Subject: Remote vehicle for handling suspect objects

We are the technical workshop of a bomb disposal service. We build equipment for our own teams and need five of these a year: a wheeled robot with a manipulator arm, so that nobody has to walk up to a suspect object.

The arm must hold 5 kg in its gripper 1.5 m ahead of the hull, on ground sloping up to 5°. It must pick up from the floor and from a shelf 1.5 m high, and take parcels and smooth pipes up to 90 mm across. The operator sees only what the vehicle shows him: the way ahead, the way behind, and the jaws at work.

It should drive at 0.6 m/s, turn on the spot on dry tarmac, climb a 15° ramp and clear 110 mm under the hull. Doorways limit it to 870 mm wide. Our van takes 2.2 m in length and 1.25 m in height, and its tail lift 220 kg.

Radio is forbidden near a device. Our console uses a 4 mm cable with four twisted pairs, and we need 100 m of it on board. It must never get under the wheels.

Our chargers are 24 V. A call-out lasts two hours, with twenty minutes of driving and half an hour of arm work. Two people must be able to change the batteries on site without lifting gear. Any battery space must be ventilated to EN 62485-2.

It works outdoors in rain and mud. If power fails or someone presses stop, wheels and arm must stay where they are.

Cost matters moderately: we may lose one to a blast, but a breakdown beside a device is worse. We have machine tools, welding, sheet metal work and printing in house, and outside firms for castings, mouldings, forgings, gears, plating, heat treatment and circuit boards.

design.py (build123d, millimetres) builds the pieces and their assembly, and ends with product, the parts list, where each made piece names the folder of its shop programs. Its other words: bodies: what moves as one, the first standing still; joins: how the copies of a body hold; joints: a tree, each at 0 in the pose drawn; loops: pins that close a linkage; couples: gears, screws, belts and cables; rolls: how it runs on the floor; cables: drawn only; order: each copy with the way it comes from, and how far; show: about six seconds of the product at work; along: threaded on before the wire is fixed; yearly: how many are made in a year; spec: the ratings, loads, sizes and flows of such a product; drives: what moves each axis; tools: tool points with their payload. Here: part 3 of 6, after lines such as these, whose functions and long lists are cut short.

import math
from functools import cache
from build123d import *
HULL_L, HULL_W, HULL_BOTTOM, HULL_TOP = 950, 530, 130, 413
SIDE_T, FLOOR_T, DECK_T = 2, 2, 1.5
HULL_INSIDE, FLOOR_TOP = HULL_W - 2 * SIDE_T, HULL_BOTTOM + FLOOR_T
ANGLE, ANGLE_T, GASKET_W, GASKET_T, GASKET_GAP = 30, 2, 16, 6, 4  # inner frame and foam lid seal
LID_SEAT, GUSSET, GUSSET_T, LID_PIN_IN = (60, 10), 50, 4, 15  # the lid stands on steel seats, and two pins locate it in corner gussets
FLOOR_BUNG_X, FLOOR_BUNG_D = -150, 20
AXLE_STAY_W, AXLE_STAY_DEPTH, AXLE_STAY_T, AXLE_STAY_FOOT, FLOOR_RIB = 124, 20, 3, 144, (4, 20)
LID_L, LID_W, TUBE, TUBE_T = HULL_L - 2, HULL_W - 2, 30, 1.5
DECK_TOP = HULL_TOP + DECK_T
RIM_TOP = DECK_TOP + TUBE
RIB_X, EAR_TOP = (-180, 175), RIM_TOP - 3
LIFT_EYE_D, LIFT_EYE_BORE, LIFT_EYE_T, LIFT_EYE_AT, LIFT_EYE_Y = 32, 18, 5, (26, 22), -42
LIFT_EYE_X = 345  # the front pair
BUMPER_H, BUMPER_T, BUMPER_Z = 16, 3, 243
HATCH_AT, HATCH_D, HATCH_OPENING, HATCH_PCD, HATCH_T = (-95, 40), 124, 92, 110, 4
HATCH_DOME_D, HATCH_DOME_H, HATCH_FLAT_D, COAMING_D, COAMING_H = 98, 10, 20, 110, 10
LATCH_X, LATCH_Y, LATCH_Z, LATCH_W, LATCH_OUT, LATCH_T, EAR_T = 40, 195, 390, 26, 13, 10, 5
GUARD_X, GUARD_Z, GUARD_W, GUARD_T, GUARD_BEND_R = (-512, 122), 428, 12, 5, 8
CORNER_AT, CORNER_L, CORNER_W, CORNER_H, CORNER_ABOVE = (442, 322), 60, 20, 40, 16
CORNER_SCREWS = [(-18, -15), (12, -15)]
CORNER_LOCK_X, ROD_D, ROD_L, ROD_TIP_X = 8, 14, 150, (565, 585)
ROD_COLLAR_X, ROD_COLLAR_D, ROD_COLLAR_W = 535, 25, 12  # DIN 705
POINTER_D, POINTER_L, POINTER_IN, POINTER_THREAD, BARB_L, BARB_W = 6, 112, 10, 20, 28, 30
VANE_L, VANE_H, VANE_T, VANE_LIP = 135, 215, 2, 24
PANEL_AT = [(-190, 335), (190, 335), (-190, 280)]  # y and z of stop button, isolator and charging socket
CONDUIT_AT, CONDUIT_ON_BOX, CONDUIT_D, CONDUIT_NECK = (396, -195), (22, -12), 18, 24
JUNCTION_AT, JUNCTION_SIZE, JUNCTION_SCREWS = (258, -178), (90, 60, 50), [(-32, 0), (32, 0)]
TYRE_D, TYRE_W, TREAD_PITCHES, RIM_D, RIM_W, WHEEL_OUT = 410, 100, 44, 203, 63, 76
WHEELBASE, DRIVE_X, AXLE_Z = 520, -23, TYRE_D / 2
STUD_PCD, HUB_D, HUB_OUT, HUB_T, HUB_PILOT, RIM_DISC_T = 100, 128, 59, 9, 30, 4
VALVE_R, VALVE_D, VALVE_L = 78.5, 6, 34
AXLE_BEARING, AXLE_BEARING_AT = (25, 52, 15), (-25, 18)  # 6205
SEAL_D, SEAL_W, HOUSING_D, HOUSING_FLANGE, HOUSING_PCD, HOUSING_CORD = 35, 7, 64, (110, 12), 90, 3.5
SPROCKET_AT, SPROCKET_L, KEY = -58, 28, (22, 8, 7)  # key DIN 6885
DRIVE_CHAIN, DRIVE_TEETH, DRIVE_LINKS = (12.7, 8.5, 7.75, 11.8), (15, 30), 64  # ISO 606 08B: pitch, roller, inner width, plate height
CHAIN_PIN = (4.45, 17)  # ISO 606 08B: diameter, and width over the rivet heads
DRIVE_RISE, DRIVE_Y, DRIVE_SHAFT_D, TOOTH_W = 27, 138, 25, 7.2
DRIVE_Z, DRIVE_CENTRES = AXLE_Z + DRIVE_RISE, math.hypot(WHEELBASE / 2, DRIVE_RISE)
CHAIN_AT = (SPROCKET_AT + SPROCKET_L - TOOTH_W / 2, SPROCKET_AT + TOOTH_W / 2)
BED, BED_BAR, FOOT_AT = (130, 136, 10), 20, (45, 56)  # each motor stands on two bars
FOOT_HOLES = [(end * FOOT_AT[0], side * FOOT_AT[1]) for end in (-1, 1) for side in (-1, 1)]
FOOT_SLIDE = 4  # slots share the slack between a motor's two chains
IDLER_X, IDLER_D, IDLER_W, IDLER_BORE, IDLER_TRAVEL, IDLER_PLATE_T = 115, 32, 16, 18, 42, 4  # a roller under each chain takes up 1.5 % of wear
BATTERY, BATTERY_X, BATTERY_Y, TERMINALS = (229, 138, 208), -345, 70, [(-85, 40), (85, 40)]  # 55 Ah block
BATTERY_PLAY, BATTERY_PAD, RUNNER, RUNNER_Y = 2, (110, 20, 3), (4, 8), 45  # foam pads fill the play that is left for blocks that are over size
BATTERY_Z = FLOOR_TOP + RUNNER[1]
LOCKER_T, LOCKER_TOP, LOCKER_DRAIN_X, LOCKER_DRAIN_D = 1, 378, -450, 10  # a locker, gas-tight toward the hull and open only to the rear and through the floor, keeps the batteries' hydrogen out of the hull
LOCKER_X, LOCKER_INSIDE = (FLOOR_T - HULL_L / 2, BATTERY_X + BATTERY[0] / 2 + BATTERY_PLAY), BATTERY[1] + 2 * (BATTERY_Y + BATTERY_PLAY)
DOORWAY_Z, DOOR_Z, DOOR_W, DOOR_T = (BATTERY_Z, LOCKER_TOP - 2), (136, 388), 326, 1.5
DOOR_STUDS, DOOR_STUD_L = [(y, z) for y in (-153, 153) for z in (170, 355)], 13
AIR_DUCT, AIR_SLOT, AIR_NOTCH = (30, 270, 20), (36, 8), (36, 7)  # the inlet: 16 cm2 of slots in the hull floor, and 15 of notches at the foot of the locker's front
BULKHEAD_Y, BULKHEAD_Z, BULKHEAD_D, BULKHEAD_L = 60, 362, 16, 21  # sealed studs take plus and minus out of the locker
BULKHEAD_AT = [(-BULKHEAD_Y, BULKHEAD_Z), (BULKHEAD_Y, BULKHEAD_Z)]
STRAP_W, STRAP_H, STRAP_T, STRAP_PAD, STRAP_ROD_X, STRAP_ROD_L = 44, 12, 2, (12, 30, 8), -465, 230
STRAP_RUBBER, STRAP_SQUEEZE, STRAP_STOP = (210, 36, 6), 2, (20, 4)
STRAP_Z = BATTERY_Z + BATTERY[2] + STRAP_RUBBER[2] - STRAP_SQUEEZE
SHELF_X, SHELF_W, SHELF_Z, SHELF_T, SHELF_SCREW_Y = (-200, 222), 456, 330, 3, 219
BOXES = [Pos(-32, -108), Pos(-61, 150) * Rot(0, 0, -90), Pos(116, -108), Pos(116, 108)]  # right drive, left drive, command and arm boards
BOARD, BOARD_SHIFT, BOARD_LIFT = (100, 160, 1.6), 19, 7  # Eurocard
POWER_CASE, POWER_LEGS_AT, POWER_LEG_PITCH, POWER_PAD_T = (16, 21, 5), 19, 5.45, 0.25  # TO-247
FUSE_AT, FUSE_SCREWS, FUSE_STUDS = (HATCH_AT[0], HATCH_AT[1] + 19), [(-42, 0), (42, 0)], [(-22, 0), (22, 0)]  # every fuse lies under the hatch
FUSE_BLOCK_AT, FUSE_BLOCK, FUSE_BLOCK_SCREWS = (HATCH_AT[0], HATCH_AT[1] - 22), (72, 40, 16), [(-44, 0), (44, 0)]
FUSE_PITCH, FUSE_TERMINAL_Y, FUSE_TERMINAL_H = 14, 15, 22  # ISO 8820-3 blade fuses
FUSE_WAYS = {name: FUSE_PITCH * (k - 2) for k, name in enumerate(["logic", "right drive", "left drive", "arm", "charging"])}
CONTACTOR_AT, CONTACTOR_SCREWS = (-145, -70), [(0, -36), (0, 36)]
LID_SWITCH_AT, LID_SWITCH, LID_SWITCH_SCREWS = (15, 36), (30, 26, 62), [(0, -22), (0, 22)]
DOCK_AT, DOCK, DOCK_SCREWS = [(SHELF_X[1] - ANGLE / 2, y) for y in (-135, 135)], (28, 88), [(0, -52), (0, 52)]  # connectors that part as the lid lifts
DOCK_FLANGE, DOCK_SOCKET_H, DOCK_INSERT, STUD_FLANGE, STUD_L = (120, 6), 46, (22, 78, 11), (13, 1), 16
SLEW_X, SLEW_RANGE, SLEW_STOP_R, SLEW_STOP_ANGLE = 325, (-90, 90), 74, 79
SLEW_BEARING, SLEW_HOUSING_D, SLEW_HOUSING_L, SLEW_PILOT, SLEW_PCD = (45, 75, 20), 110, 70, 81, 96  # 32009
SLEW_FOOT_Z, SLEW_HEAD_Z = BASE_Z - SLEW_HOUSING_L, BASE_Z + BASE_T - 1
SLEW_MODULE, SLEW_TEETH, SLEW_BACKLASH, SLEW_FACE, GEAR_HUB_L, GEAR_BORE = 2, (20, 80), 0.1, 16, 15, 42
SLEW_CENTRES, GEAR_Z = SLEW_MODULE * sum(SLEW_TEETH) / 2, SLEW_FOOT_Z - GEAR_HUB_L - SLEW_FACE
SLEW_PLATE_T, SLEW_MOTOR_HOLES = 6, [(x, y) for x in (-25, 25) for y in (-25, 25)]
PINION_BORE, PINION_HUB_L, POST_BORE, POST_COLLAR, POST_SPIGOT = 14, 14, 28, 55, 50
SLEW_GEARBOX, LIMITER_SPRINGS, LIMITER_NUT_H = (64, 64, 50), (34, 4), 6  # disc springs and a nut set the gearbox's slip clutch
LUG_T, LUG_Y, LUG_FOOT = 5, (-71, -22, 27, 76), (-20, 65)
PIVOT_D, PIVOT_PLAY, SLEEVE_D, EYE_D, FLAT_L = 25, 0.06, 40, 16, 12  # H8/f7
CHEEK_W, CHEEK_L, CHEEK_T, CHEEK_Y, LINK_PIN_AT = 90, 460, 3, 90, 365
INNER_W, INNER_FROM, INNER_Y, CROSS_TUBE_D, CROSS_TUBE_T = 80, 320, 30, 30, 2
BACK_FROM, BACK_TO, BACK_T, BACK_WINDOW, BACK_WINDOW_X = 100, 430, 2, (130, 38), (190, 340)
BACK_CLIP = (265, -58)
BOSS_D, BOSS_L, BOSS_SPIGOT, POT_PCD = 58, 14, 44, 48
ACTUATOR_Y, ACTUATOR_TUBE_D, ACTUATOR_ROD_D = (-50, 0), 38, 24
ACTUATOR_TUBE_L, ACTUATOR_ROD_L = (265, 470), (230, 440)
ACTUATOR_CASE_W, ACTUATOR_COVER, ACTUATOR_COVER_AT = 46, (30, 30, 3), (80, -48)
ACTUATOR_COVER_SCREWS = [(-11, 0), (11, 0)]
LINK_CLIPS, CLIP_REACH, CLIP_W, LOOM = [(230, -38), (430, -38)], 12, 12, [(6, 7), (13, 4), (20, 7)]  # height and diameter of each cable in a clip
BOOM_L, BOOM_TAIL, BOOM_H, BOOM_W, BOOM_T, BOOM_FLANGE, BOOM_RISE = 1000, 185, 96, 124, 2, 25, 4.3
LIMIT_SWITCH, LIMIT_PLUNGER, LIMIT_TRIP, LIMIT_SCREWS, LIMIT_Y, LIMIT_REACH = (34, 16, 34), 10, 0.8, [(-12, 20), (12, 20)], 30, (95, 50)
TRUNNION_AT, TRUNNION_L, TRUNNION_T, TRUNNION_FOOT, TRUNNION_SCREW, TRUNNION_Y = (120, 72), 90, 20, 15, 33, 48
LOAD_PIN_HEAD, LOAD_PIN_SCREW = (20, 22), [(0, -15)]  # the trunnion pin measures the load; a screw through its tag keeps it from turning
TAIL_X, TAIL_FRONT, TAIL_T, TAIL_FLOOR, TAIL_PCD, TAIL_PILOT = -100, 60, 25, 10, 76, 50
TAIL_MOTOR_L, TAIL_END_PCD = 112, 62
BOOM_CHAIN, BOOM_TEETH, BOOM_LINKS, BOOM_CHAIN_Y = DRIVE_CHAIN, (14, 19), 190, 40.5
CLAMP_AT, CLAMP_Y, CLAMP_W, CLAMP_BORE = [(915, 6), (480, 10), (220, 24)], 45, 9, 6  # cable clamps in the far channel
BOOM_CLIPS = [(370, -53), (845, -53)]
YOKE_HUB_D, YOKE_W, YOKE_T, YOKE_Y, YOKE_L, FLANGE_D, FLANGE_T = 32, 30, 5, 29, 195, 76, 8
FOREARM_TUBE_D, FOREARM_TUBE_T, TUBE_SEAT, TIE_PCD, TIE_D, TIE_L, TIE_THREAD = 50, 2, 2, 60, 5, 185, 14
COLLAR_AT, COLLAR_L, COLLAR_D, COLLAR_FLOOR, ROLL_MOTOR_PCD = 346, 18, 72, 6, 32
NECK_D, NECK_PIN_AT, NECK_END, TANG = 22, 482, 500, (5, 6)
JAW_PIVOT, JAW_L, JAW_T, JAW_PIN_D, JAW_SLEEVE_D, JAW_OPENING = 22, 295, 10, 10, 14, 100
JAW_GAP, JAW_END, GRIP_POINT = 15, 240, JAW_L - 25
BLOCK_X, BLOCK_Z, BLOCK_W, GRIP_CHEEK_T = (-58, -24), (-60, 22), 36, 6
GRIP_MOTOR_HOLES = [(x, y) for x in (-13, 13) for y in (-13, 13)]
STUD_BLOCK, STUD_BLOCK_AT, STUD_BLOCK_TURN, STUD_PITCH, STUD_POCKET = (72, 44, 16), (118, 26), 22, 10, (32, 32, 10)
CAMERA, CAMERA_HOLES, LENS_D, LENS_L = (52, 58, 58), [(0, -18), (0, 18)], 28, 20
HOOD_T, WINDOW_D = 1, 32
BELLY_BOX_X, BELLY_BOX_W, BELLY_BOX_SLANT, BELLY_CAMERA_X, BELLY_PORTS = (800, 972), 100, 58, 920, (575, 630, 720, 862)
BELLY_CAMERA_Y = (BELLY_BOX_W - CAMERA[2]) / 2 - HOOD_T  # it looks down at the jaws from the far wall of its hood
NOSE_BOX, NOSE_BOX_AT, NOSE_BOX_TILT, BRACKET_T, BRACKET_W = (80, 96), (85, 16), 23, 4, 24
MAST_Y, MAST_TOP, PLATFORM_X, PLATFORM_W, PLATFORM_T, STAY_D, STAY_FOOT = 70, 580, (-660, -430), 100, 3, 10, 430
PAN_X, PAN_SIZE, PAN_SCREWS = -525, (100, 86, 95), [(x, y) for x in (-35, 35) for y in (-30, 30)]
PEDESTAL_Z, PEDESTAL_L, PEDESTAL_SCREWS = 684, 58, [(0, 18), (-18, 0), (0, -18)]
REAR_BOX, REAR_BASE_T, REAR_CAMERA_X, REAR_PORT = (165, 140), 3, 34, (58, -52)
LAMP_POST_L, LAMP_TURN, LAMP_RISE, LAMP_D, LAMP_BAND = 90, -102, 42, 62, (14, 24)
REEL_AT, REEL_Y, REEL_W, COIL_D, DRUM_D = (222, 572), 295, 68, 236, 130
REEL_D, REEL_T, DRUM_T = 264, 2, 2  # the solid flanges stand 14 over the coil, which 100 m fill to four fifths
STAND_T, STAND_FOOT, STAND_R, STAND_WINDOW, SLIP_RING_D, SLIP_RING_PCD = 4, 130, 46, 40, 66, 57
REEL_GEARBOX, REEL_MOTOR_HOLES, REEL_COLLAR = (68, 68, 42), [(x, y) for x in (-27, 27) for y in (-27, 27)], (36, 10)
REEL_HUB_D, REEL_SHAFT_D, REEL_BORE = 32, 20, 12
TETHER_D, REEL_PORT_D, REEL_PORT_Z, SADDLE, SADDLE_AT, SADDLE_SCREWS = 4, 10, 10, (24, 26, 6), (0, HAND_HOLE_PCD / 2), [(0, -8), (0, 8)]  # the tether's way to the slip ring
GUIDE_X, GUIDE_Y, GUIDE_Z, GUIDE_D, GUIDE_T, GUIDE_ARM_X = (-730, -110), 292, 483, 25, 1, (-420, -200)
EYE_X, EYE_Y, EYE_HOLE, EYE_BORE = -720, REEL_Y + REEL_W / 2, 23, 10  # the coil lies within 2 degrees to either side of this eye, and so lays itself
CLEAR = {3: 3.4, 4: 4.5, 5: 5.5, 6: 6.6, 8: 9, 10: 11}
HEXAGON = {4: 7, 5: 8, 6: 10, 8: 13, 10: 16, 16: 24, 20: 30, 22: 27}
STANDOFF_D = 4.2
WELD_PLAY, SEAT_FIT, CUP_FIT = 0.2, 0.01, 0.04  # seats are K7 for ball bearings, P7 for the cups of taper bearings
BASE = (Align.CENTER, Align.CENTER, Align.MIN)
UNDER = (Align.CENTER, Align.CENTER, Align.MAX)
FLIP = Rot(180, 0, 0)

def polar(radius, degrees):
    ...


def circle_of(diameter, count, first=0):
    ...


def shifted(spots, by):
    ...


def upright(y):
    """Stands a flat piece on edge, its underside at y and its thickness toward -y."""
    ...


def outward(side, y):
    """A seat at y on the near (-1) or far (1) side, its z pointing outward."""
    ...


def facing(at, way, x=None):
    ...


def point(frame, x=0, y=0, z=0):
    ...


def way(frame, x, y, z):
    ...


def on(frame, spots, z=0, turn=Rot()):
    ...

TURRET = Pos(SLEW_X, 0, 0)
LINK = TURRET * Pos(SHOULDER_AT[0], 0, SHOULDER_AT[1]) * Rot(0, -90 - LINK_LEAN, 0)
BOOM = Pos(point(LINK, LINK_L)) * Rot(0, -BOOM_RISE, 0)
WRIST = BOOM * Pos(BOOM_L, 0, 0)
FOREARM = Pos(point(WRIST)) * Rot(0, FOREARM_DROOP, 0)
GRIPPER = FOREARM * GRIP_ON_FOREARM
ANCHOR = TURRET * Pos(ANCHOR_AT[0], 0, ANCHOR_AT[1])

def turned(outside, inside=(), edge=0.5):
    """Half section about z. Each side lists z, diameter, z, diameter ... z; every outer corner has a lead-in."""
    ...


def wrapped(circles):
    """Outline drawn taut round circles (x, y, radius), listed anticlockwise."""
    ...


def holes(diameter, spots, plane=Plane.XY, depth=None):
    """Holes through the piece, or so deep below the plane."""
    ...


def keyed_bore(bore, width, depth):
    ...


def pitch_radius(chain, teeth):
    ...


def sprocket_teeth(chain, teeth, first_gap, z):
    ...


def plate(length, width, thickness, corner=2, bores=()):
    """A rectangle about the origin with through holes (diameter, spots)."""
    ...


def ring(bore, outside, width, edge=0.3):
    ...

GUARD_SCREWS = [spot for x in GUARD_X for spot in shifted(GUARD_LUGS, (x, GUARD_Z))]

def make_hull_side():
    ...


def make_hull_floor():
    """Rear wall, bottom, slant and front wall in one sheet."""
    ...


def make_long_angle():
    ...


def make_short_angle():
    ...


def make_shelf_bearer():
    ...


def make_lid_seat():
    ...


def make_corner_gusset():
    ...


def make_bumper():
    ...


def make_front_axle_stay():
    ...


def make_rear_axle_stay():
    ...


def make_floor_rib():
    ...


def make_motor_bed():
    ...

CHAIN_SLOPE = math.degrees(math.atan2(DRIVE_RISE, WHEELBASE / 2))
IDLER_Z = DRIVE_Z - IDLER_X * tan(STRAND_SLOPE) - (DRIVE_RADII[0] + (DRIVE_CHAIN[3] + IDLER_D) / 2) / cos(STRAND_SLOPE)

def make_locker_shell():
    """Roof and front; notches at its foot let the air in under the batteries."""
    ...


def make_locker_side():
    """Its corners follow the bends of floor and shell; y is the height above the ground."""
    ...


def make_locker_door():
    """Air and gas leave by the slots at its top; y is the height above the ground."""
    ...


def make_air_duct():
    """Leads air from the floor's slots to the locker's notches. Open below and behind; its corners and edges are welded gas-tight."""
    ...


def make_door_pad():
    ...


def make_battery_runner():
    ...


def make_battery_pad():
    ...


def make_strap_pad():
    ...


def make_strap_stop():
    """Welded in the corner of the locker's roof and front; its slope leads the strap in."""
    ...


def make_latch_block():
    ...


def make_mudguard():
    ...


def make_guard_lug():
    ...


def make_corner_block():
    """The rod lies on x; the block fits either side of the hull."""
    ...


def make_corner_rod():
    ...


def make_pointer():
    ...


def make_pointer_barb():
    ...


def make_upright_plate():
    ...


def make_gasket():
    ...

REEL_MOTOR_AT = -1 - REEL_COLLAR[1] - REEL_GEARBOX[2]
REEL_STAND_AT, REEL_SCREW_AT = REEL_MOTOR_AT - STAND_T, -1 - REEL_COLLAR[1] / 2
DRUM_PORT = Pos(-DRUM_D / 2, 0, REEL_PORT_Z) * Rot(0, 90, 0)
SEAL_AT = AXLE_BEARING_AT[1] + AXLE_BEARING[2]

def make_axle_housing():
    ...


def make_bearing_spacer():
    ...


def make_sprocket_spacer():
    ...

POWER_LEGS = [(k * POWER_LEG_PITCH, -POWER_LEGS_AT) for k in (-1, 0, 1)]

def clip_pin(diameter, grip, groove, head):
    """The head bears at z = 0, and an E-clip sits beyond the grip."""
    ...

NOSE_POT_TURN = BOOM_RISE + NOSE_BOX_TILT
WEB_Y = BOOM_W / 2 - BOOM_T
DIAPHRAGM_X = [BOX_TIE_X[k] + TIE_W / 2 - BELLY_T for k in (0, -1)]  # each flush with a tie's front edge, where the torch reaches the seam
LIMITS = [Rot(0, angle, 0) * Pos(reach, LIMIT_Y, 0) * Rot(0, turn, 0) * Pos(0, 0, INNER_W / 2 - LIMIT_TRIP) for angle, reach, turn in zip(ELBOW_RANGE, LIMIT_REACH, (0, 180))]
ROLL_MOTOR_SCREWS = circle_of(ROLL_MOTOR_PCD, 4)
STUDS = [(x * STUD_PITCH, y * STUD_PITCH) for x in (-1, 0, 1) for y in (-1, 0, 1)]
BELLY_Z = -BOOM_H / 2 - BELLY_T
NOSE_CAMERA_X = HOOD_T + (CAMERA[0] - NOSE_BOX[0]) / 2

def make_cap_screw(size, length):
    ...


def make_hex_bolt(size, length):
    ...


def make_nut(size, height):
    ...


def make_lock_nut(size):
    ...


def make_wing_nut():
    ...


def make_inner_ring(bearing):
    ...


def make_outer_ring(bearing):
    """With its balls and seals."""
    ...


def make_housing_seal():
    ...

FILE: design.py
def make_guide_bush():
    """Its bore is rounded at both ends, so that the tether runs off at any angle."""
    with BuildPart() as bush:
        revolve(turned([-8, EYE_HOLE + 0.08, 0, EYE_HOLE + 7, 4]))
        holes(EYE_BORE, [(0, 0)])
        fillet(bush.edges().filter_by(GeomType.CIRCLE).group_by(SortBy.RADIUS)[0], 5)
    return bush.part


def make_guide_plug():
    with BuildPart() as plug:
        revolve(turned([-12, GUIDE_D - 2 * GUIDE_T + 0.08, 0, GUIDE_D + 5, 6], edge=2))
        holes(GUIDE_D - 6, [(0, 0)], Plane(FLIP).offset(12), 12)
    return plug.part


def make_weld_stud(length):
    with BuildPart() as stud:
        revolve(turned([0, *STUD_FLANGE, 5, length], edge=0))
    return stud.part


def make_rod_collar():
    with BuildPart() as collar:
        revolve(turned([-ROD_COLLAR_W / 2, ROD_COLLAR_D, ROD_COLLAR_W / 2], [-ROD_COLLAR_W / 2, ROD_D + 0.04, ROD_COLLAR_W / 2]))
        holes(6, [(0, 0)], Plane.YZ.offset(ROD_COLLAR_D / 2), ROD_COLLAR_D / 2)
    return collar.part


def make_forearm_band():
    return ring(FOREARM_TUBE_D, FOREARM_TUBE_D + 1.2, 4, 0)


def make_lip_seal():
    return ring(SEAL_D, AXLE_BEARING[1], SEAL_W)


def make_washer(bore, outside, thickness):
    return ring(bore, outside, thickness, 0)


def make_standoff():
    return ring(3, STANDOFF_D, SHELF_T + BOARD_LIFT, 0)


def make_locknut():
    with BuildPart() as nut:
        add(ring(40, 58, 9))
        with PolarLocations(29, 4):
            Box(5, 6, 9, align=BASE, mode=Mode.SUBTRACT)
    return nut.part


def make_gland():
    with BuildPart() as gland:
        revolve(turned([-8, 16, 0, 15.2, 5.5, 21.2, 25], edge=0))
        chamfer(gland.edges().sort_by(Axis.Z)[-1], 3)
        with BuildSketch():
            RegularPolygon(9.5, 6, major_radius=False)
        extrude(amount=3.5)
        Hole(5.5)
    return gland.part


def make_conduit_fitting():
    with BuildPart() as fitting:
        revolve(turned([-9, 20, 0, CONDUIT_D + 6, CONDUIT_NECK]))
        with BuildSketch():
            RegularPolygon(13.5, 6, major_radius=False)
        extrude(amount=5)
        holes(CONDUIT_D, [(0, 0)], Plane.XY.offset(CONDUIT_NECK), CONDUIT_NECK - 5)
        Hole(7.5)
    return fitting.part

# Bought: wheels, chains and sprockets


def make_tyre():
    bead, crown, half, seat = RIM_D / 2, TYRE_D / 2, TYRE_W / 2, RIM_W / 2
    with BuildPart() as tyre:
        with BuildSketch(Plane.XZ):
            with BuildLine():
                Polyline((bead, seat - 9), (bead, seat), (bead + 12, seat), (bead + 15, seat + 6))
                ThreePointArc((bead + 15, seat + 6), (bead + 45, half - 1.5), (crown - 36, half - 2))
                Polyline((crown - 36, half - 2), (crown - 34, half), (crown - 17, half - 2))
                ThreePointArc((crown - 17, half - 2), (crown - 5, half - 22), (crown, 0))
                Line((crown, 0), (crown - 16, 0))
                ThreePointArc((crown - 16, 0), (crown - 32, half - 15), (bead + 20, seat - 1))
                Line((bead + 20, seat - 1), (bead, seat - 9))
            make_face()
            mirror(about=Plane.XZ)
            with Locations((crown - 2, -15), (crown - 2, 15)):
                Rectangle(10, 3, mode=Mode.SUBTRACT)
        revolve()
        with BuildSketch(Plane.XZ, mode=Mode.PRIVATE) as shoulder:
            Polygon((crown - 8, 14), (crown + 4, 14), (crown + 4, half + 12), (crown - 30, half + 12), (crown - 26, half - 1), (crown - 14, half - 14), align=None)
        groove = extrude(shoulder.sketch, 4.5, both=True, mode=Mode.PRIVATE).rotate(Axis.X, 14)
        with BuildPart(mode=Mode.PRIVATE) as pitch:
            add(groove)
            add(groove.rotate(Axis.X, 180))
            with Locations(Rot(0, 0, 180 / TREAD_PITCHES) * Pos(crown, 0, 0) * Rot(-25, 0, 0)):
                Box(12, 7, 33)
        with PolarLocations(0, TREAD_PITCHES):
            add(pitch.part, mode=Mode.SUBTRACT)
    return tyre.part


def make_rim():
    bead, seat, disc = RIM_D / 2, RIM_W / 2, HUB_OUT + HUB_T - WHEEL_OUT
    barrel = [(bead + 11.5, seat + 6), (bead + 11.5, seat), (bead, seat), (bead, 16), (bead - 12, 12)]
    lining = [(bead - 14.5, 14), (bead - 2.5, 18), (bead - 2.5, seat + 2.5), (bead + 9, seat + 2.5), (bead + 9, seat + 6)]
    dish = [(bead - 14.5, 2), (bead - 20, 7), (bead - 26, 7), (HUB_D / 2, disc + RIM_DISC_T), (28, disc + RIM_DISC_T), (22, disc + 12), (HUB_PILOT / 2 + 0.1, disc + 12),
            (HUB_PILOT / 2 + 0.1, disc), (HUB_D / 2 + 2, disc), (bead - 24, 3), (bead - 21, 3), (bead - 14.5, -3)]
    with BuildPart() as rim:
        with BuildSketch(Plane.XZ):
            Polygon(*[(r, -z) for r, z in lining + barrel], *(lining + barrel)[::-1], *dish, align=None)
        revolve()
        holes(CLEAR[10], circle_of(STUD_PCD, 4, 45))
    return rim.part


def make_valve():
    with BuildPart() as valve:
        revolve(turned([0, VALVE_D, VALVE_L - 10, VALVE_D + 3, VALVE_L], edge=1))
    return valve.part


def roller_chain(chain, teeth, centres, links):
    """Closed round a small sprocket at the origin and a large one on +x; its plates are two bands."""
    _, roller, inside, high = chain
    small, large = (pitch_radius(chain, count) for count in teeth)
    leave = 90 + math.degrees(math.asin((large - small) / centres))
    first, last = (180 - leave) * teeth[0] / 360, links / 2 - leave * teeth[1] / 360
    start, end = Vector(polar(small, leave)), Vector(centres, 0) + polar(large, leave)
    upper = [Vector(polar(small, 180 - 360 * k / teeth[0])) if k < first else start + (end - start) * ((k - first) / (last - first)) if k < last
             else Vector(centres, 0) + polar(large, 360 * (links / 2 - k) / teeth[1]) for k in range(links // 2 + 1)]
    band = wrapped([(0, 0, small + high / 2), (centres, 0, large + high / 2)]) - wrapped([(0, 0, small - high / 2), (centres, 0, large - high / 2)])
    with BuildPart() as loop:
        for side in (-1, 1):
            extrude(Pos(0, 0, side * inside / 2) * band, 0.25 * high, dir=(0, 0, side))
        with Locations(*upper, *[(p.X, -p.Y) for p in upper[1:-1]]):
            Cylinder(roller / 2, inside)
            Cylinder(CHAIN_PIN[0] / 2, CHAIN_PIN[1])
    return loop.part


def make_drive_chain():
    return roller_chain(DRIVE_CHAIN, DRIVE_TEETH, DRIVE_CENTRES, DRIVE_LINKS)


def make_boom_chain():
    """It travels only 74, so a turnbuckle in the upper strand closes and tensions it."""
    centres = BOOM_L - TAIL_X
    with BuildPart() as chain:
        add(roller_chain(BOOM_CHAIN, BOOM_TEETH, centres, BOOM_LINKS))
        with Locations((centres / 2, sum(pitch_radius(BOOM_CHAIN, teeth) for teeth in BOOM_TEETH) / 2)):
            Cylinder(6.2, 60, rotation=(0, 90, 0))
    return chain.part


def make_axle_sprocket():
    with BuildPart() as sprocket:
        extrude(sprocket_teeth(DRIVE_CHAIN, DRIVE_TEETH[1], 0, 0), TOOTH_W)
        Cylinder(25, SPROCKET_L, align=BASE)
        extrude(keyed_bore(AXLE_BEARING[0], KEY[1], 3.3), SPROCKET_L, mode=Mode.SUBTRACT)
    return sprocket.part


def make_motor_sprocket():
    with BuildPart() as sprocket:
        extrude(sprocket_teeth(DRIVE_CHAIN, DRIVE_TEETH[0], 180 - CHAIN_SLOPE, 0), TOOTH_W)
        extrude(sprocket_teeth(DRIVE_CHAIN, DRIVE_TEETH[0], CHAIN_SLOPE, SPROCKET_L - TOOTH_W), TOOTH_W)
        Cylinder(22, SPROCKET_L, align=BASE)
        extrude(keyed_bore(DRIVE_SHAFT_D, KEY[1], 3.3), SPROCKET_L, mode=Mode.SUBTRACT)
        holes(6, [(0, SPROCKET_L / 2)], Plane.XZ.offset(22), 22)
    return sprocket.part


def make_tail_sprocket():
    with BuildPart() as sprocket:
        extrude(sprocket_teeth(BOOM_CHAIN, BOOM_TEETH[0], 180, -TOOTH_W / 2), TOOTH_W)
        Cylinder(19, 18, align=UNDER)
        extrude(keyed_bore(20, 6, 2.8), 18, both=True, mode=Mode.SUBTRACT)
        holes(6, [(0, -11)], Plane.XZ.offset(19), 19)
    return sprocket.part


def make_wrist_sprocket():
    with BuildPart() as sprocket:
        extrude(sprocket_teeth(BOOM_CHAIN, BOOM_TEETH[1], 0, -TOOTH_W / 2), TOOTH_W)
        holes(YOKE_HUB_D + WELD_PLAY, [(0, 0)])
    return sprocket.part


# Bought: motors and actuators, each a case and its output


def keyed_shaft(diameter, ends, key, key_ends):
    with BuildPart() as shaft:
        revolve(turned([ends[0], diameter, ends[1]], edge=1))
        with Locations((0, 0, key_ends[0])):
            Box(diameter / 2 + key[1], key[0], key_ends[1] - key_ends[0], align=(Align.MIN, Align.CENTER, Align.MIN))
    return shaft.part


DRIVE_DROP = DRIVE_Z - FLOOR_TOP - BED[2]
MOTOR_SPROCKET_AT = HULL_W / 2 + SPROCKET_AT - DRIVE_Y


def make_drive_motor():
    """Worm gearbox on a foot, with the motor and its brake lying forward; the output is on y."""
    with BuildPart() as motor:
        with BuildSketch(Plane.XZ):
            with Locations((0, 60)):
                RectangleRounded(120, 56 + DRIVE_DROP, 18, align=(Align.CENTER, Align.MAX))
        extrude(amount=45, both=True)
        Cylinder(36, 98, rotation=(90, 0, 0))
        with Locations((0, 0, -DRIVE_DROP)):
            add(plate(BED[0] - 10, BED[1], 8, 6))
        with BuildSketch(Plane.XY.offset(-DRIVE_DROP)):
            with Locations(*FOOT_HOLES):
                SlotCenterToCenter(FOOT_SLIDE, CLEAR[8])
        extrude(amount=8, mode=Mode.SUBTRACT)
        with Locations(Pos(0, 0, -40) * Rot(0, 90, 0)):
            add(motor_body([55, 70, 72, 90, 238, 74, 285]))
        with Locations((170, 0, 0)):
            Box(50, 44, 24, align=BASE)
        holes(DRIVE_SHAFT_D + 0.1, [(0, 0)], Plane.XZ)
    return motor.part


def motor_body(steps):
    with BuildPart() as body:
        revolve(turned(steps, edge=2))
    return body.part


def make_drive_shaft():
    end = MOTOR_SPROCKET_AT + SPROCKET_L
    with BuildPart() as shaft:
        add(keyed_shaft(DRIVE_SHAFT_D, (-52, end), (KEY[1], 3), (MOTOR_SPROCKET_AT, end - 2)))
        revolve(turned([-53, 32, -49.1]))
        revolve(turned([49.1, 32, MOTOR_SPROCKET_AT]))
    return shaft.part


def make_slew_motor():
    with BuildPart() as motor:
        add(plate(*SLEW_GEARBOX, 6))
        Cylinder(14.9, 4, align=UNDER)
        with Locations(Pos(6, 0, 27) * Rot(-90, 0, 0)):
            add(motor_body([30, 52, 108, 44, 126]))
        holes(6, SLEW_MOTOR_HOLES, Plane(FLIP), 14)
        holes(PINION_BORE + 0.1, [(0, 0)])
    return motor.part


def make_slew_shaft():
    """The worm wheel sits on it between friction cones, which the springs and the nut on its upper end load."""
    top, springs = GEAR_Z + SLEW_FACE + 1 - SLEW_FOOT_Z, SLEW_GEARBOX[2] + 0.5
    end, nut = top - SLEW_FACE - 2 - PINION_HUB_L, springs + LIMITER_SPRINGS[1]
    with BuildPart() as shaft:
        add(keyed_shaft(PINION_BORE, (end, nut + LIMITER_NUT_H + 1), (5, 2), (end + 3, top)))
        revolve(turned([top, 20, -4.1]))
        revolve(turned([springs, LIMITER_SPRINGS[0], nut], edge=1))
        with BuildSketch(Plane.XY.offset(nut)):
            RegularPolygon(HEXAGON[16] / 2, 6, major_radius=False)
        extrude(amount=LIMITER_NUT_H)
    return shaft.part


TAIL_REACH = BOOM_W / 2 + TAIL_T - BOOM_CHAIN_Y


def make_tail_motor():
    """Strain-wave gear, motor and brake in three steps."""
    with BuildPart() as motor:
        revolve(turned([-20, TAIL_PILOT - 0.05, 0, 112, 38, 88, 43, 98, 84, 86, TAIL_MOTOR_L], edge=3))
        with Locations(*on(Pos(), circle_of(TAIL_END_PCD, 4, 45), TAIL_MOTOR_L)):
            add(make_cap_screw(5, 10))
        holes(6, circle_of(TAIL_PCD, 4, 45), Plane(FLIP), 14)
        holes(20.1, [(0, 0)], Plane(FLIP).offset(20), 40)
    return motor.part


def make_tail_shaft():
    end, shoulder = -TAIL_REACH - 18, TOOTH_W / 2 - TAIL_REACH
    with BuildPart() as shaft:
        add(keyed_shaft(20, (end, 19.9), (6, 2.5), (end + 2, shoulder)))
        revolve(turned([shoulder, 28, -20.1]))
    return shaft.part


def tang_shaft(face, diameter):
    """Ends in a tang beyond the face that the motor is screwed to."""
    with BuildPart() as shaft:
        revolve(turned([-15, diameter, face + 0.9]))
        with Locations((0, 0, face)):
            Box(TANG[0] - 0.05, diameter - 1.4, TANG[1] - 0.3, align=BASE)
    return shaft.part


def make_roll_motor():
    with BuildPart() as motor:
        revolve(turned([-176, 32, -152, 40, -75, 42, 0, 21.95, 3], edge=1))
        holes(4, ROLL_MOTOR_SCREWS, Plane.XY, 10)
        holes(15.1, [(0, 0)], Plane.XY.offset(3), 18.1)
    return motor.part


def make_roll_output():
    return tang_shaft(COLLAR_FLOOR - TUBE_SEAT, 15)


def make_grip_motor():
    with BuildPart() as motor:
        revolve(turned([-63, 28, -32, 29, 0], edge=1))
        with Locations((0, 0, -5)):
            add(plate(BLOCK_W - 1, BLOCK_W - 1, 5, 3, [(CLEAR[4], GRIP_MOTOR_HOLES)]))
        holes(10.1, [(0, 0)], Plane.XY, 15.1)
    return motor.part


def make_grip_output():
    return tang_shaft(0, 10)


def make_pan_motor():
    with BuildPart() as motor:
        add(plate(*PAN_SIZE, 14))
        with Locations(Pos(0, 0, 48) * Rot(0, 90, 0)):
            add(motor_body([40, 76, 122, 62, 140]))
        holes(6, PAN_SCREWS, Plane(FLIP), 14)
        holes(20.1, [(0, 0)], Plane.XY.offset(PAN_SIZE[2]), 30.1)
    return motor.part


def make_pan_shaft():
    with BuildPart() as shaft:
        revolve(turned([-30, 19.98, 0.1, 28, PEDESTAL_Z - MAST_TOP - PLATFORM_T - PAN_SIZE[2], 19.98, 30]))
    return shaft.part


def make_reel_motor():
    """Worm gearbox whose hollow shaft carries the reel; the motor hangs down behind the stand."""
    with BuildPart() as motor:
        add(plate(*REEL_GEARBOX, 7))
        with Locations(Pos(20, 0, REEL_GEARBOX[2] / 2) * Rot(-90, 0, 0)):
            add(motor_body([30, 38, 108]))
        holes(5, REEL_MOTOR_HOLES, Plane(FLIP), 10)
        holes(4, circle_of(SLIP_RING_PCD, 2), Plane(FLIP), 11)
        Hole(14.05)
    return motor.part


def make_reel_output():
    face, (collar, length) = REEL_GEARBOX[2], REEL_COLLAR
    with BuildPart() as shaft:
        revolve(turned([1, 28, face + 0.1, collar, face + length], [1, REEL_SHAFT_D, face + length]))
        holes(6, [(0, face + length / 2)], Plane.YZ.offset(collar / 2), collar / 2)
    return shaft.part


COVER_SEAT = upright(-ACTUATOR_CASE_W / 2) * Pos(*ACTUATOR_COVER_AT)


def make_actuator(which):
    """Base eye at the origin, tube on x, gear case and motor on the -z side."""
    end, motor_y = ACTUATOR_TUBE_L[which], (-8, 8)[which]
    with BuildPart() as case:
        Cylinder(16, 41, rotation=(90, 0, 0))
        Box(56, 34, 28, align=(Align.MIN, Align.CENTER, Align.CENTER))
        with BuildSketch(Plane.YZ.offset(55)):
            with Locations((0, 21)):
                RectangleRounded(ACTUATOR_CASE_W, 100, 14, align=(Align.CENTER, Align.MAX))
        extrude(amount=45)
        with Locations(Rot(0, 90, 0)):
            add(motor_body([95, ACTUATOR_TUBE_D, end - 16, ACTUATOR_TUBE_D + 1, end]))
        with Locations(Pos(0, motor_y, -52) * Rot(0, 90, 0)):
            add(motor_body([96, 58, 185, 48, 198]))
        holes(EYE_D, [(0, 0)], Plane.XZ)
        holes(ACTUATOR_ROD_D + 0.1, [(0, 0)], Plane.YZ.offset(end), end - 58)
        if which == 0:
            holes(3, ACTUATOR_COVER_SCREWS, Plane(COVER_SEAT), 6)
    return case.part


def make_actuator_cover():
    """Over the cams that set the limit switches."""
    with BuildPart() as cover:
        add(plate(*ACTUATOR_COVER, 2, [(CLEAR[3], ACTUATOR_COVER_SCREWS)]))
        holes(14, [(0, 0)], Plane.XY.offset(ACTUATOR_COVER[2]), 2)
    return cover.part


def make_actuator_rod(which):
    with BuildPart() as rod:
        Cylinder(15, 30, rotation=(90, 0, 0))
        with Locations(Rot(0, 90, 0)):
            Cylinder(ACTUATOR_ROD_D / 2, ACTUATOR_ROD_L[which], align=UNDER)
        holes(EYE_D, [(0, 0)], Plane.XZ)
    return rod.part


# Bought: electrics


def make_load_pin():
    """Its gauges read the force square to the line from the elbow, and so the moment that boom and load put on the elbow."""
    with BuildPart() as pin:
        add(clip_pin(EYE_D, 2 * TRUNNION_Y + TRUNNION_T, 12, 22))
        extrude(wrapped([(0, 0, 12), (*LOAD_PIN_SCREW[0], 6)]), 3)
        revolve(turned([0, *LOAD_PIN_HEAD], edge=1.5))
        holes(CLEAR[4], LOAD_PIN_SCREW)
    return pin.part


def flanged_sensor(flange, pcd, length, shaft):
    with BuildPart() as case:
        revolve(turned([0, flange, 3, pcd - 8, length], edge=1))
        holes(CLEAR[4], circle_of(pcd, 2))
        holes(shaft + 0.1, [(0, 0)], Plane(FLIP), 10.1)
    return case.part


def make_potentiometer():
    return flanged_sensor(56, POT_PCD, 18, 6)


def make_slip_ring():
    return flanged_sensor(SLIP_RING_D, SLIP_RING_PCD, 30, 10)


def make_sensor_shaft(diameter):
    """Its end is knurled."""
    with BuildPart() as shaft:
        revolve(turned([-11, diameter + 0.04, 0, diameter, 10]))
    return shaft.part


def make_sensor_sleeve(bore, outside, length):
    """Squeezed between the knurl and the shaft that drives it."""
    return ring(bore - 0.2, outside + 0.3, length, 0)


def make_grommet(hole, wall):
    with BuildPart() as grommet:
        revolve(turned([-2, hole + 5, 0, hole, wall, hole + 2, wall + 2], [-2, 0.75 * hole, wall + 2]))
    return grommet.part


def make_floor_bung():
    with BuildPart() as bung:
        revolve(turned([-3, FLOOR_BUNG_D + 6, 0, FLOOR_BUNG_D, FLOOR_T, FLOOR_BUNG_D + 2, FLOOR_T + 2]))
    return bung.part


def make_camera():
    """Looks along +x; pairs of M4 holes on top, bottom, left and rear."""
    with BuildPart() as camera:
        Box(*CAMERA)
        fillet(camera.edges().filter_by(Axis.X), 3)
        with Locations(Pos(CAMERA[0] / 2, 0, 0) * Rot(0, 90, 0)):
            Cylinder(LENS_D / 2, LENS_L, align=BASE)
        holes(LENS_D - 6, [(0, 0)], Plane.YZ.offset(CAMERA[0] / 2 + LENS_L), 3)
        for face in CAMERA_FACES:
            holes(4, CAMERA_HOLES, Plane(face), 9)
    return camera.part


CAMERA_FACES = [Pos(0, 0, CAMERA[2] / 2), Pos(0, 0, -CAMERA[2] / 2) * FLIP, Pos(0, CAMERA[1] / 2, 0) * Rot(-90, 0, 0), Pos(-CAMERA[0] / 2, 0, 0) * Rot(0, -90, 0)]


def make_infrared_lamp():
    length, width, depth = STUD_POCKET
    with BuildPart() as lamp:
        add(plate(length - 0.4, width - 0.4, depth, 3.5))
        with Locations(*[(x, y, STUD_BLOCK[2]) for x, y in STUDS]):
            Cylinder(2.9, STUD_BLOCK[2] - depth, align=UNDER)
            Sphere(2.8)
    return lamp.part


def make_lamp_housing():
    """Shines along +x from an M8 stud."""
    r = LAMP_D / 2
    with BuildPart() as lamp:
        with BuildSketch():
            with BuildLine():
                Polyline((-22, r - 5), (LAMP_BAND[0], r - 5), (LAMP_BAND[0], r - 3.5), (LAMP_BAND[1], r - 3.5), (LAMP_BAND[1], r - 5), (48, r - 5), (52, r), (76, r), (76, r - 3), (62, r - 3), (62, 0), (-40, 0))
                RadiusArc((-40, 0), (-22, r - 5), 30)
            make_face()
        revolve(axis=Axis.X)
        revolve(turned([-LAMP_RISE - 16, 8, -LAMP_RISE + 4, 16, 0]))
    return lamp.part


def make_lamp():
    with BuildPart() as lens:
        with BuildSketch():
            with BuildLine():
                Polyline((84, 0), (62, 0), (62, LAMP_D / 2 - 3), (76, LAMP_D / 2 - 3))
                RadiusArc((76, LAMP_D / 2 - 3), (84, 0), 53)
            make_face()
        revolve(axis=Axis.X)
    return lens.part


def make_tether():
    turns, width = 10, REEL_W - 2 * REEL_T
    step = width / turns
    outer = COIL_D / 2 - step / 2
    with BuildPart() as coil:
        with BuildSketch(Plane.XZ):
            with BuildLine():
                Polyline((outer, width), (DRUM_D / 2, width), (DRUM_D / 2, 0), (outer, 0))
                for k in range(turns):
                    SagittaArc((outer, k * step), (outer, (k + 1) * step), -0.42 * step)
            make_face()
        revolve()
        holes(REEL_PORT_D + 6, [(0, 0)], Plane(DRUM_PORT * Pos(0, 0, DRUM_T)), DRUM_T + TETHER_D)
    return coil.part


def make_battery():
    with BuildPart() as battery:
        add(plate(*BATTERY, 6))
        chamfer(battery.edges().group_by(Axis.Z)[0] + battery.edges().group_by(Axis.Z)[-1], 2)
        with Locations(*[(x, y, BATTERY[2]) for x, y in TERMINALS]):
            Cylinder(9, 8, align=BASE)
    return battery.part


def make_fuse():
    with BuildPart() as fuse:
        add(plate(100, 30, 6, 4, [(CLEAR[5], FUSE_SCREWS)]))
        add(plate(68, 26, 20, 3))
        with Locations(*on(Pos(), FUSE_STUDS, 20)):
            Cylinder(6, 12, align=BASE)
        with Locations((0, 0, 20)):
            Box(26, 17, 9, align=BASE)
    return fuse.part


def make_fuse_block():
    """Each way is fed at +y; a bar joins the three middle ones there."""
    with BuildPart() as block:
        add(plate(FUSE_BLOCK[0] + 32, FUSE_BLOCK[1], 6, 4, [(CLEAR[5], FUSE_BLOCK_SCREWS)]))
        add(plate(*FUSE_BLOCK, 3))
        with Locations(*[(x, 0, FUSE_BLOCK[2]) for x in FUSE_WAYS.values()]):
            Box(5, 19, 13, align=BASE)
            with GridLocations(0, 2 * FUSE_TERMINAL_Y, 1, 2):
                Cylinder(3.5, FUSE_TERMINAL_H - FUSE_BLOCK[2], align=BASE)
        with Locations((0, FUSE_TERMINAL_Y, FUSE_BLOCK[2])):
            Box(2 * FUSE_PITCH + 8, 8, 2, align=BASE)
    return block.part


def make_bulkhead_stud():
    """An M8 stud through an insulator, which seals on the wall at z = 0."""
    with BuildPart() as stud:
        revolve(turned([-BULKHEAD_L, 8, -9, BULKHEAD_D, 0, BULKHEAD_D + 8, 8, 8, BULKHEAD_L]))
    return stud.part


def make_wheel_mosfet():
    """Lies on its tab with the screw hole on z; its legs are bent up through the board."""
    foot = POWER_CASE[2] / 2
    with BuildPart() as case:
        with Locations((0, 6, 0)):
            Box(*POWER_CASE, align=(Align.CENTER, Align.MAX, Align.MIN))
        Hole(1.8)
        with Locations(*on(Pos(), POWER_LEGS, foot)):
            Box(1.2, 5, 0.6, align=(Align.CENTER, Align.MIN, Align.MIN))
            Cylinder(0.7, BOARD_LIFT + BOARD[2] + 1 - foot, align=BASE)
    return case.part


def make_thermal_pad():
    with BuildPart() as pad:
        with Locations((0, 8, 0)):
            Box(POWER_CASE[0] + 4, POWER_CASE[1] + 4, POWER_PAD_T, align=(Align.CENTER, Align.MAX, Align.MIN))
        Hole(1.6)
    return pad.part


def make_dock_half(socket):
    """The socket's insert floats by 1.5 in its case; the leads enter both halves from the front."""
    high = DOCK_SOCKET_H if socket else HULL_TOP - SHELF_Z - SHELF_T - DOCK_SOCKET_H - STUD_FLANGE[1] - 1
    with BuildPart() as half:
        add(plate(DOCK[0], *DOCK_FLANGE, 4, [(CLEAR[4 if socket else 5], DOCK_SCREWS)]))
        add(plate(*DOCK, high, 4))
        with Locations((0, 0, high - socket * DOCK_INSERT[2])):
            add(plate(DOCK_INSERT[0] + 0.4 * socket, DOCK_INSERT[1] + 0.4 * socket, DOCK_INSERT[2], 3), mode=Mode.SUBTRACT if socket else Mode.ADD)
    return half.part


def make_contactor():
    with BuildPart() as contactor:
        add(plate(44, 86, 6, 4, [(CLEAR[5], CONTACTOR_SCREWS)]))
        add(plate(56, 54, 46, 6))
        with Locations((0, -15, 46), (0, 15, 46)):
            Cylinder(6, 12, align=BASE)
    return contactor.part


def make_lid_switch():
    """The deck holds its plunger 5 in, of 8; it opens as the lid lifts."""
    with BuildPart() as switch:
        add(plate(LID_SWITCH[0], LID_SWITCH[1] + 32, 6, 4, [(CLEAR[5], LID_SWITCH_SCREWS)]))
        add(plate(*LID_SWITCH, 3))
        Cylinder(5, HULL_TOP - SHELF_Z - SHELF_T, align=BASE)
    return switch.part


def make_limit_switch():
    """The plunger's tip is at the origin; it trips at 0.8 of its 8 of travel."""
    with BuildPart() as switch:
        revolve(turned([0, 10, LIMIT_PLUNGER + 2], edge=1.5))
        with Locations((0, 0, LIMIT_PLUNGER)):
            Box(*LIMIT_SWITCH, align=BASE)
        holes(4, LIMIT_SCREWS, Plane.XZ)
    return switch.part


def panel_head(steps):
    with BuildPart() as head:
        revolve(turned([-14, 22, 0, *steps], edge=1.5))
    return head.part


def make_stop_button():
    return panel_head([30, 8, 18, 18, 40, 30])


def make_isolator_key():
    with BuildPart() as key:
        add(panel_head([34, 10]))
        Box(44, 8, 32, align=BASE)
    return key.part


def make_charging_socket():
    return panel_head([30, 14])


def make_contact_block():
    with BuildPart() as block:
        add(plate(36, 36, 44, 4))
        holes(22, [(0, 0)], Plane(FLIP), 14)
    return block.part


def make_junction_box():
    with BuildPart() as box:
        add(plate(*JUNCTION_SIZE, 8))
        fillet(box.edges().group_by(Axis.Z)[-1], 4)
        holes(5, JUNCTION_SCREWS, Plane(FLIP), 10)
        with Locations((*CONDUIT_ON_BOX, JUNCTION_SIZE[2])):
            add(ring(CONDUIT_D, CONDUIT_D + 6, CONDUIT_NECK / 2, 0))
    return box.part


# Where the copies stand

BOTH = (-1, 1)
SIDES = [Pos(DRIVE_X, 0, 0) * Rot(0, 0, turn) for turn in (0, 180)]
HOUSINGS = [side * facing((end * WHEELBASE / 2, -HULL_W / 2, AXLE_Z), (0, -1, 0), (1, 0, 0)) for side in SIDES for end in BOTH]
AXLES = [side * facing((end * WHEELBASE / 2, -HULL_W / 2, AXLE_Z), (0, -1, 0), (end * WHEELBASE / 2, 0, -DRIVE_RISE)) for side in SIDES for end in BOTH]
CHAINS = [side * facing((0, -HULL_W / 2 - at, DRIVE_Z), (0, -1, 0), (end * WHEELBASE / 2, 0, -DRIVE_RISE)) for side in SIDES for end, at in zip(BOTH, CHAIN_AT)]
DRIVE_SHAFTS = [side * Pos(0, 0, DRIVE_Z) * upright(-DRIVE_Y) for side in SIDES]
DRIVE_MOTORS = [Pos(DRIVE_X, side * DRIVE_Y, DRIVE_Z) for side in BOTH]
IDLERS = [side * facing((end * IDLER_X, IDLER_W / 2 - HULL_W / 2 - at, IDLER_Z), (0, -1, 0), (1, 0, 0)) for side in SIDES for end, at in zip(BOTH, CHAIN_AT)]
HALF_TURNS = [Rot(0, 0, turn) for turn in (0, 180)]
LID_SEATS = ([Pos(x, side * (HULL_INSIDE - LID_SEAT[1]) / 2) for side in (1, -1) for x in (LATCH_X, SLEW_X)]
             + [turn * Pos(FLOOR_T + (LID_SEAT[1] - HULL_L) / 2, side * LATCH_Y) * Rot(0, 0, 90) for turn in HALF_TURNS for side in BOTH])
GUSSETS = [turn * Pos(FLOOR_T + ANGLE - HULL_L / 2, HULL_INSIDE / 2 - ANGLE) * Rot(0, 0, -90) for turn in HALF_TURNS]
LATCHES = [Pos(LATCH_X, side * (HULL_W / 2 + LATCH_OUT), 0) * Rot(0, 0, 90 * side) for side in BOTH] + [Rot(0, 0, turn) * Pos(HULL_L / 2 + LATCH_OUT, side * LATCH_Y, 0) for turn in (0, 180) for side in BOTH]
CORNERS = [Pos(CORNER_AT[0], side * (HULL_W + CORNER_W) / 2, CORNER_AT[1]) for side in BOTH]
ROD_TIPS = [corner * Pos(x - CORNER_AT[0], 0, 0) for corner, x in zip(CORNERS, ROD_TIP_X)]
ROD_COLLARS = [corner * Pos(ROD_COLLAR_X - CORNER_AT[0], 0, 0) for corner in CORNERS]
PANELS = [facing((-HULL_L / 2, y, z), (-1, 0, 0), (0, 1, 0)) for y, z in PANEL_AT]
BATTERIES = [Pos(BATTERY_X, side * BATTERY_Y, BATTERY_Z) * Rot(0, 0, 90 - 90 * side) for side in BOTH]
BATTERY_PADS = [BATTERIES[k] * Rot(0, 0, turn) * Pos(0, BATTERY[0 if turn % 180 else 1] / 2 + BATTERY_PLAY, 2 * BATTERY_PAD[1]) * Rot(90, 0, 0) for k, turn in ((0, 0), (1, 0), (0, 90), (1, 270), (0, 180))]
DOOR = facing((-HULL_L / 2, 0, 0), (-1, 0, 0), (0, -1, 0))
BULKHEADS = [facing((LOCKER_X[1] + LOCKER_T, y, z), (1, 0, 0), (0, 1, 0)) for y, z in BULKHEAD_AT]
STRAP_ROD = Pos(STRAP_ROD_X, 0)
SHELF = Pos(0, 0, SHELF_Z + SHELF_T)
BOARDS = [SHELF * box * Pos(BOARD_SHIFT, 0, BOARD_LIFT) for box in BOXES]
DECK = Pos(0, 0, DECK_TOP)
HATCH = DECK * Pos(*HATCH_AT, COAMING_H)
LIFT_EYES = [Pos(LIFT_EYE_X, side * (LID_W / 2 - TUBE)) * Rot(0, 0, -90 * side) for side in BOTH] + [Pos(RIB_X[0] - TUBE / 2, LIFT_EYE_Y) * Rot(0, 0, 180)]
PINION = TURRET * Pos(0, SLEW_CENTRES, 0) * Rot(0, 0, 180 / SLEW_TEETH[0])
SLEW_SEATS = [TURRET * Pos(0, 0, SLEW_HEAD_Z - SLEW_BEARING[2]), TURRET * Pos(0, 0, SLEW_FOOT_Z + SLEW_BEARING[2]) * FLIP]
SHOULDER = facing(point(LINK), (0, -1, 0), (0, 0, 1))
ELBOW = facing(point(BOOM), (0, 1, 0), way(LINK, 1, 0, 0))
TAIL = BOOM * upright(-BOOM_W / 2)
TAIL_MOTOR = TAIL * Pos(TAIL_X, 0, TAIL_T)
TRUNNION = BOOM * Pos(TRUNNION_AT[0], 0, TRUNNION_AT[1])
NOSE = WRIST * Rot(0, NOSE_POT_TURN, 0)
CUPS = [NOSE * outward(side, WEB_Y) * FLIP for side in BOTH]
YOKE = FOREARM * facing((0, 0, 0), (0, 1, 0), (-1, 0, 0))

GRIP_AXIS = GRIPPER * Rot(0, 90, 0)
JAWS = [GRIPPER * turn * upright(-JAW_GAP / 2) for turn in (Rot(), FLIP)]
POTS = [LINK * outward(1, CHEEK_Y + BOSS_L), TAIL * Pos(0, 0, TAIL_T) * Rot(0, 0, 90), NOSE * outward(1, BOOM_W / 2 + BRACKET_T) * Rot(0, 0, 90)]
CLIP_PINS = [(ANCHOR * upright(LUG_Y[0] - LUG_T), 2 * LUG_Y[-1]), (LINK * Pos(LINK_PIN_AT, 0, 0) * upright(-CHEEK_Y), 2 * CHEEK_Y), (TRUNNION * upright(-TRUNNION_Y - TRUNNION_T / 2), 2 * TRUNNION_Y + TRUNNION_T)]
JAW_PINS = [GRIPPER * Pos(0, 0, side * JAW_PIVOT) * upright(-BLOCK_W / 2 - GRIP_CHEEK_T) for side in (1, -1)]
NOSE_HOOD = NOSE * Pos(NOSE_BOX_AT[0] + NOSE_BOX[0] / 2, 0, NOSE_BOX_AT[1]) * outward(1, BOOM_W / 2 + BRACKET_T + 1)
PAN = Pos(PAN_X, MAST_Y, 0)
REAR = PAN * Pos(0, 0, PEDESTAL_Z + PEDESTAL_L)
CAMERAS = [BOOM * facing((BELLY_CAMERA_X, BELLY_CAMERA_Y, BELLY_Z - CAMERA[0] / 2), (0, 1, 0), (0, 0, -1)),
           NOSE_HOOD * Pos(NOSE_CAMERA_X, 0, HOOD_T + CAMERA[1] / 2) * Rot(90, 0, 0), REAR * Pos(REAR_CAMERA_X, 0, REAR_BASE_T + CAMERA[2] / 2)]
LAMP_POST = Pos((LID_L - TUBE) / 2, (LID_W - TUBE) / 2, RIM_TOP)
LAMP = LAMP_POST * Pos(0, 0, LAMP_POST_L + LAMP_RISE) * Rot(0, 0, LAMP_TURN)
REEL = Pos(REEL_AT[0], 0, REEL_AT[1]) * outward(1, REEL_Y)
REEL_MOTOR, SLIP_RING = REEL * Pos(0, 0, REEL_MOTOR_AT), REEL * Pos(0, 0, REEL_STAND_AT) * FLIP
TETHER_CLAMP, REEL_PORT = REEL * Pos(*SADDLE_AT, REEL_T), REEL * Pos(0, 0, REEL_T) * DRUM_PORT
GUIDE_ENDS = [facing((x, GUIDE_Y, GUIDE_Z), (end, 0, 0)) for x, end in zip(GUIDE_X, BOTH)]
LOOM_CLIPS = [LINK * facing((x, -CHEEK_Y, z), (0, -1, 0), (-1, 0, 0)) for x, z in LINK_CLIPS]
CABLE_CLIPS = [*on(BOOM, BOOM_CLIPS, BOOM_H / 2), LINK * Pos(LINK_CLIPS[1][0], 0, LINK_CLIPS[1][1]) * outward(1, CHEEK_Y), LINK * Pos(*BACK_CLIP, INNER_W / 2 + BACK_T) * Rot(0, 0, 180)]
LINK_FOOT = LINK * facing((BACK_FROM - BACK_T, 0, 0), (1, 0, 0), (0, 1, 0))
ELBOW_SWITCHES = [BOOM * limit for limit in LIMITS]
DIAPHRAGMS = [BOOM * Plane.YZ.offset(x).location for x in DIAPHRAGM_X]
CLAMPS = [BOOM * Pos(x, 0, z) * outward(1, WEB_Y) for x, z in CLAMP_AT]
ALONG_X = Rot(0, 90, 0)


def copied(piece, places):
    return [place * piece for place in places]


def raised(frames, z, turn=Rot()):
    return [frame * Pos(0, 0, z) * turn for frame in frames]


def on_each(frames, spots, z=0, turn=Rot()):
    return [place for frame in frames for place in on(frame, spots, z, turn)]


def from_inside(spots):
    """Screws through both sides of the hull, their heads inside."""
    return [Pos(x, 0, z) * outward(side, HULL_INSIDE / 2) * FLIP for side in BOTH for x, z in spots]


if __name__ == "__main__":
    assembly = Compound(children=[
        Pos(0, 0, 0) * make_hull_floor(),  # Hull floor-1
        *copied(make_hull_side(), [upright(-HULL_INSIDE / 2), upright(HULL_W / 2)]),  # Hull side
        *copied(make_long_angle(), [Rot(0, 0, turn) * Pos(0, HULL_INSIDE / 2, HULL_TOP - GASKET_GAP) * FLIP for turn in (0, 180)]),  # Long angle
        *copied(make_short_angle(), [Rot(0, 0, turn) * Pos(0, HULL_L / 2 - FLOOR_T, HULL_TOP - GASKET_GAP) * FLIP for turn in (90, -90)]),  # Short angle
        *copied(make_lid_seat(), raised(LID_SEATS, HULL_TOP - GASKET_GAP)),  # Lid seat
        *copied(make_corner_gusset(), raised(GUSSETS, HULL_TOP - GASKET_GAP - GUSSET_T)),  # Corner gusset
        Pos(FLOOR_BUNG_X, 0, HULL_BOTTOM) * make_floor_bung(),  # Floor bung-1
        *copied(make_shelf_bearer(), [Pos(x, 0, SHELF_Z) * Rot(0, 0, turn) * FLIP for x, turn in zip(SHELF_X, (90, -90))]),  # Shelf bearer
        facing((HULL_L / 2, 0, BUMPER_Z), (1, 0, 0), (0, 1, 0)) * make_bumper(),  # Bumper-1
        *copied(make_rear_axle_stay(), raised(HOUSINGS[::3], -SIDE_T, Rot(0, 180, 0))),  # Rear axle stay
        *copied(make_front_axle_stay(), raised(HOUSINGS[1:3], -SIDE_T, Rot(0, 180, 0))),  # Front axle stay
        *copied(make_floor_rib(), [Pos(DRIVE_X + end * (BED[0] + FLOOR_RIB[0]) / 2, 0, FLOOR_TOP) * Rot(0, 0, 90) for end in BOTH]),  # Floor rib
        *copied(make_motor_bed(), [Pos(DRIVE_X, side * DRIVE_Y + bar * FOOT_AT[1], FLOOR_TOP) for side in BOTH for bar in BOTH]),  # Motor bed
        *copied(make_battery_runner(), [Pos(BATTERY_X, side * BATTERY_Y + bar * RUNNER_Y, FLOOR_TOP) for side in BOTH for bar in BOTH]),  # Battery runner
        Pos(0, 0, 0) * make_locker_shell(),  # Locker shell-1
        Pos(LOCKER_X[1] + LOCKER_T, 0, FLOOR_TOP + AIR_DUCT[2]) * FLIP * make_air_duct(),  # Air duct-1
        *copied(make_locker_side(), [upright(-LOCKER_INSIDE / 2), upright(LOCKER_INSIDE / 2 + LOCKER_T)]),  # Locker side
        Pos(LOCKER_X[1], 0, STRAP_Z + STRAP_T) * upright(STRAP_STOP[1] / 2) * make_strap_stop(),  # Strap stop-1
        *copied(make_weld_stud(DOOR_STUD_L), on(DOOR, DOOR_STUDS)),  # Door stud
        DOOR * Pos(0, 0, STUD_FLANGE[1]) * make_locker_door(),  # Locker door-1
        *copied(make_lock_nut(5), on(DOOR, DOOR_STUDS, STUD_FLANGE[1] + DOOR_T)),  # Door nut
        *copied(make_door_pad(), on(DOOR, [(side * BATTERY_Y, BATTERY_Z + BATTERY[2] / 2) for side in BOTH], STUD_FLANGE[1], FLIP)),  # Door pad
        *copied(make_battery_pad(), BATTERY_PADS),  # Battery pad
        STRAP_ROD * Pos(0, 0, FLOOR_TOP) * make_strap_pad(),  # Strap pad-1
        *copied(make_latch_block(), raised(LATCHES, LATCH_Z)),  # Latch block
        *copied(make_hex_bolt(8, 70), raised(LATCHES, LATCH_Z, FLIP)),  # Latch bolt
        *copied(make_wing_nut(), raised(LATCHES, EAR_TOP, Rot(0, 0, 60))),  # Wing nut
        Pos(0, 0, HULL_TOP - GASKET_GAP) * make_gasket(),  # Gasket-1
        *copied(make_mudguard(), [Pos(x, 0, GUARD_Z) * upright(side * (HULL_W + GUARD_W) / 2) for side in BOTH for x in GUARD_X]),  # Mudguard
        *copied(make_guard_lug(), [Pos(x, 0, z) * outward(side, HULL_W / 2) for side in BOTH for x, z in GUARD_SCREWS]),  # Guard lug
        *copied(make_cap_screw(6, 8), from_inside(GUARD_SCREWS)),  # Guard screw
        *copied(make_corner_block(), CORNERS),  # Corner block
        *copied(make_cap_screw(6, 16), from_inside(shifted(CORNER_SCREWS, CORNER_AT))),  # Corner screw
        *copied(make_corner_rod(), raised(ROD_TIPS, 0, ALONG_X)),  # Corner rod
        *copied(make_rod_collar(), raised(ROD_COLLARS, 0, Rot(0, -90, 0))),  # Rod collar
        *copied(make_cap_screw(6, 12), raised(on_each(CORNERS, [(CORNER_LOCK_X, 0)]) + ROD_COLLARS, ROD_D / 2 + 12)),  # Rod screw
        ROD_TIPS[0] * Pos(-POINTER_IN, 0, 0) * ALONG_X * make_pointer(),  # Pointer-1
        ROD_TIPS[0] * Pos(POINTER_L - POINTER_IN, 0, 0) * upright(1.5) * make_pointer_barb(),  # Pointer barb-1
        ROD_TIPS[0] * ALONG_X * make_nut(6, 5.2),  # Pointer nut-1
        ROD_TIPS[1] * make_upright_plate(),  # Upright plate-1
        ROD_TIPS[1] * Pos(VANE_T, 0, 0) * ALONG_X * make_cap_screw(6, 12),  # Plate screw-1
        # Axles, wheels and drives
        *copied(make_axle_housing(), HOUSINGS),  # Axle housing
        *copied(make_housing_seal(), raised(HOUSINGS, -SIDE_T - AXLE_STAY_T / 2)),  # Housing seal
        *copied(make_hex_bolt(8, 16), on_each(HOUSINGS, circle_of(HOUSING_PCD, 4, 45))),  # Housing bolt
        *copied(make_outer_ring(AXLE_BEARING), [axle * Pos(0, 0, z) for axle in AXLES for z in AXLE_BEARING_AT]),  # Axle bearing outer
        *copied(make_inner_ring(AXLE_BEARING), [axle * Pos(0, 0, z) for axle in AXLES for z in AXLE_BEARING_AT]),  # Axle bearing inner
        *copied(make_lip_seal(), raised(AXLES, SEAL_AT)),  # Lip seal
        *copied(make_bearing_spacer(), raised(AXLES, AXLE_BEARING_AT[0] + AXLE_BEARING[2])),  # Bearing spacer
        *copied(make_sprocket_spacer(), raised(AXLES, SPROCKET_AT + SPROCKET_L)),  # Sprocket spacer
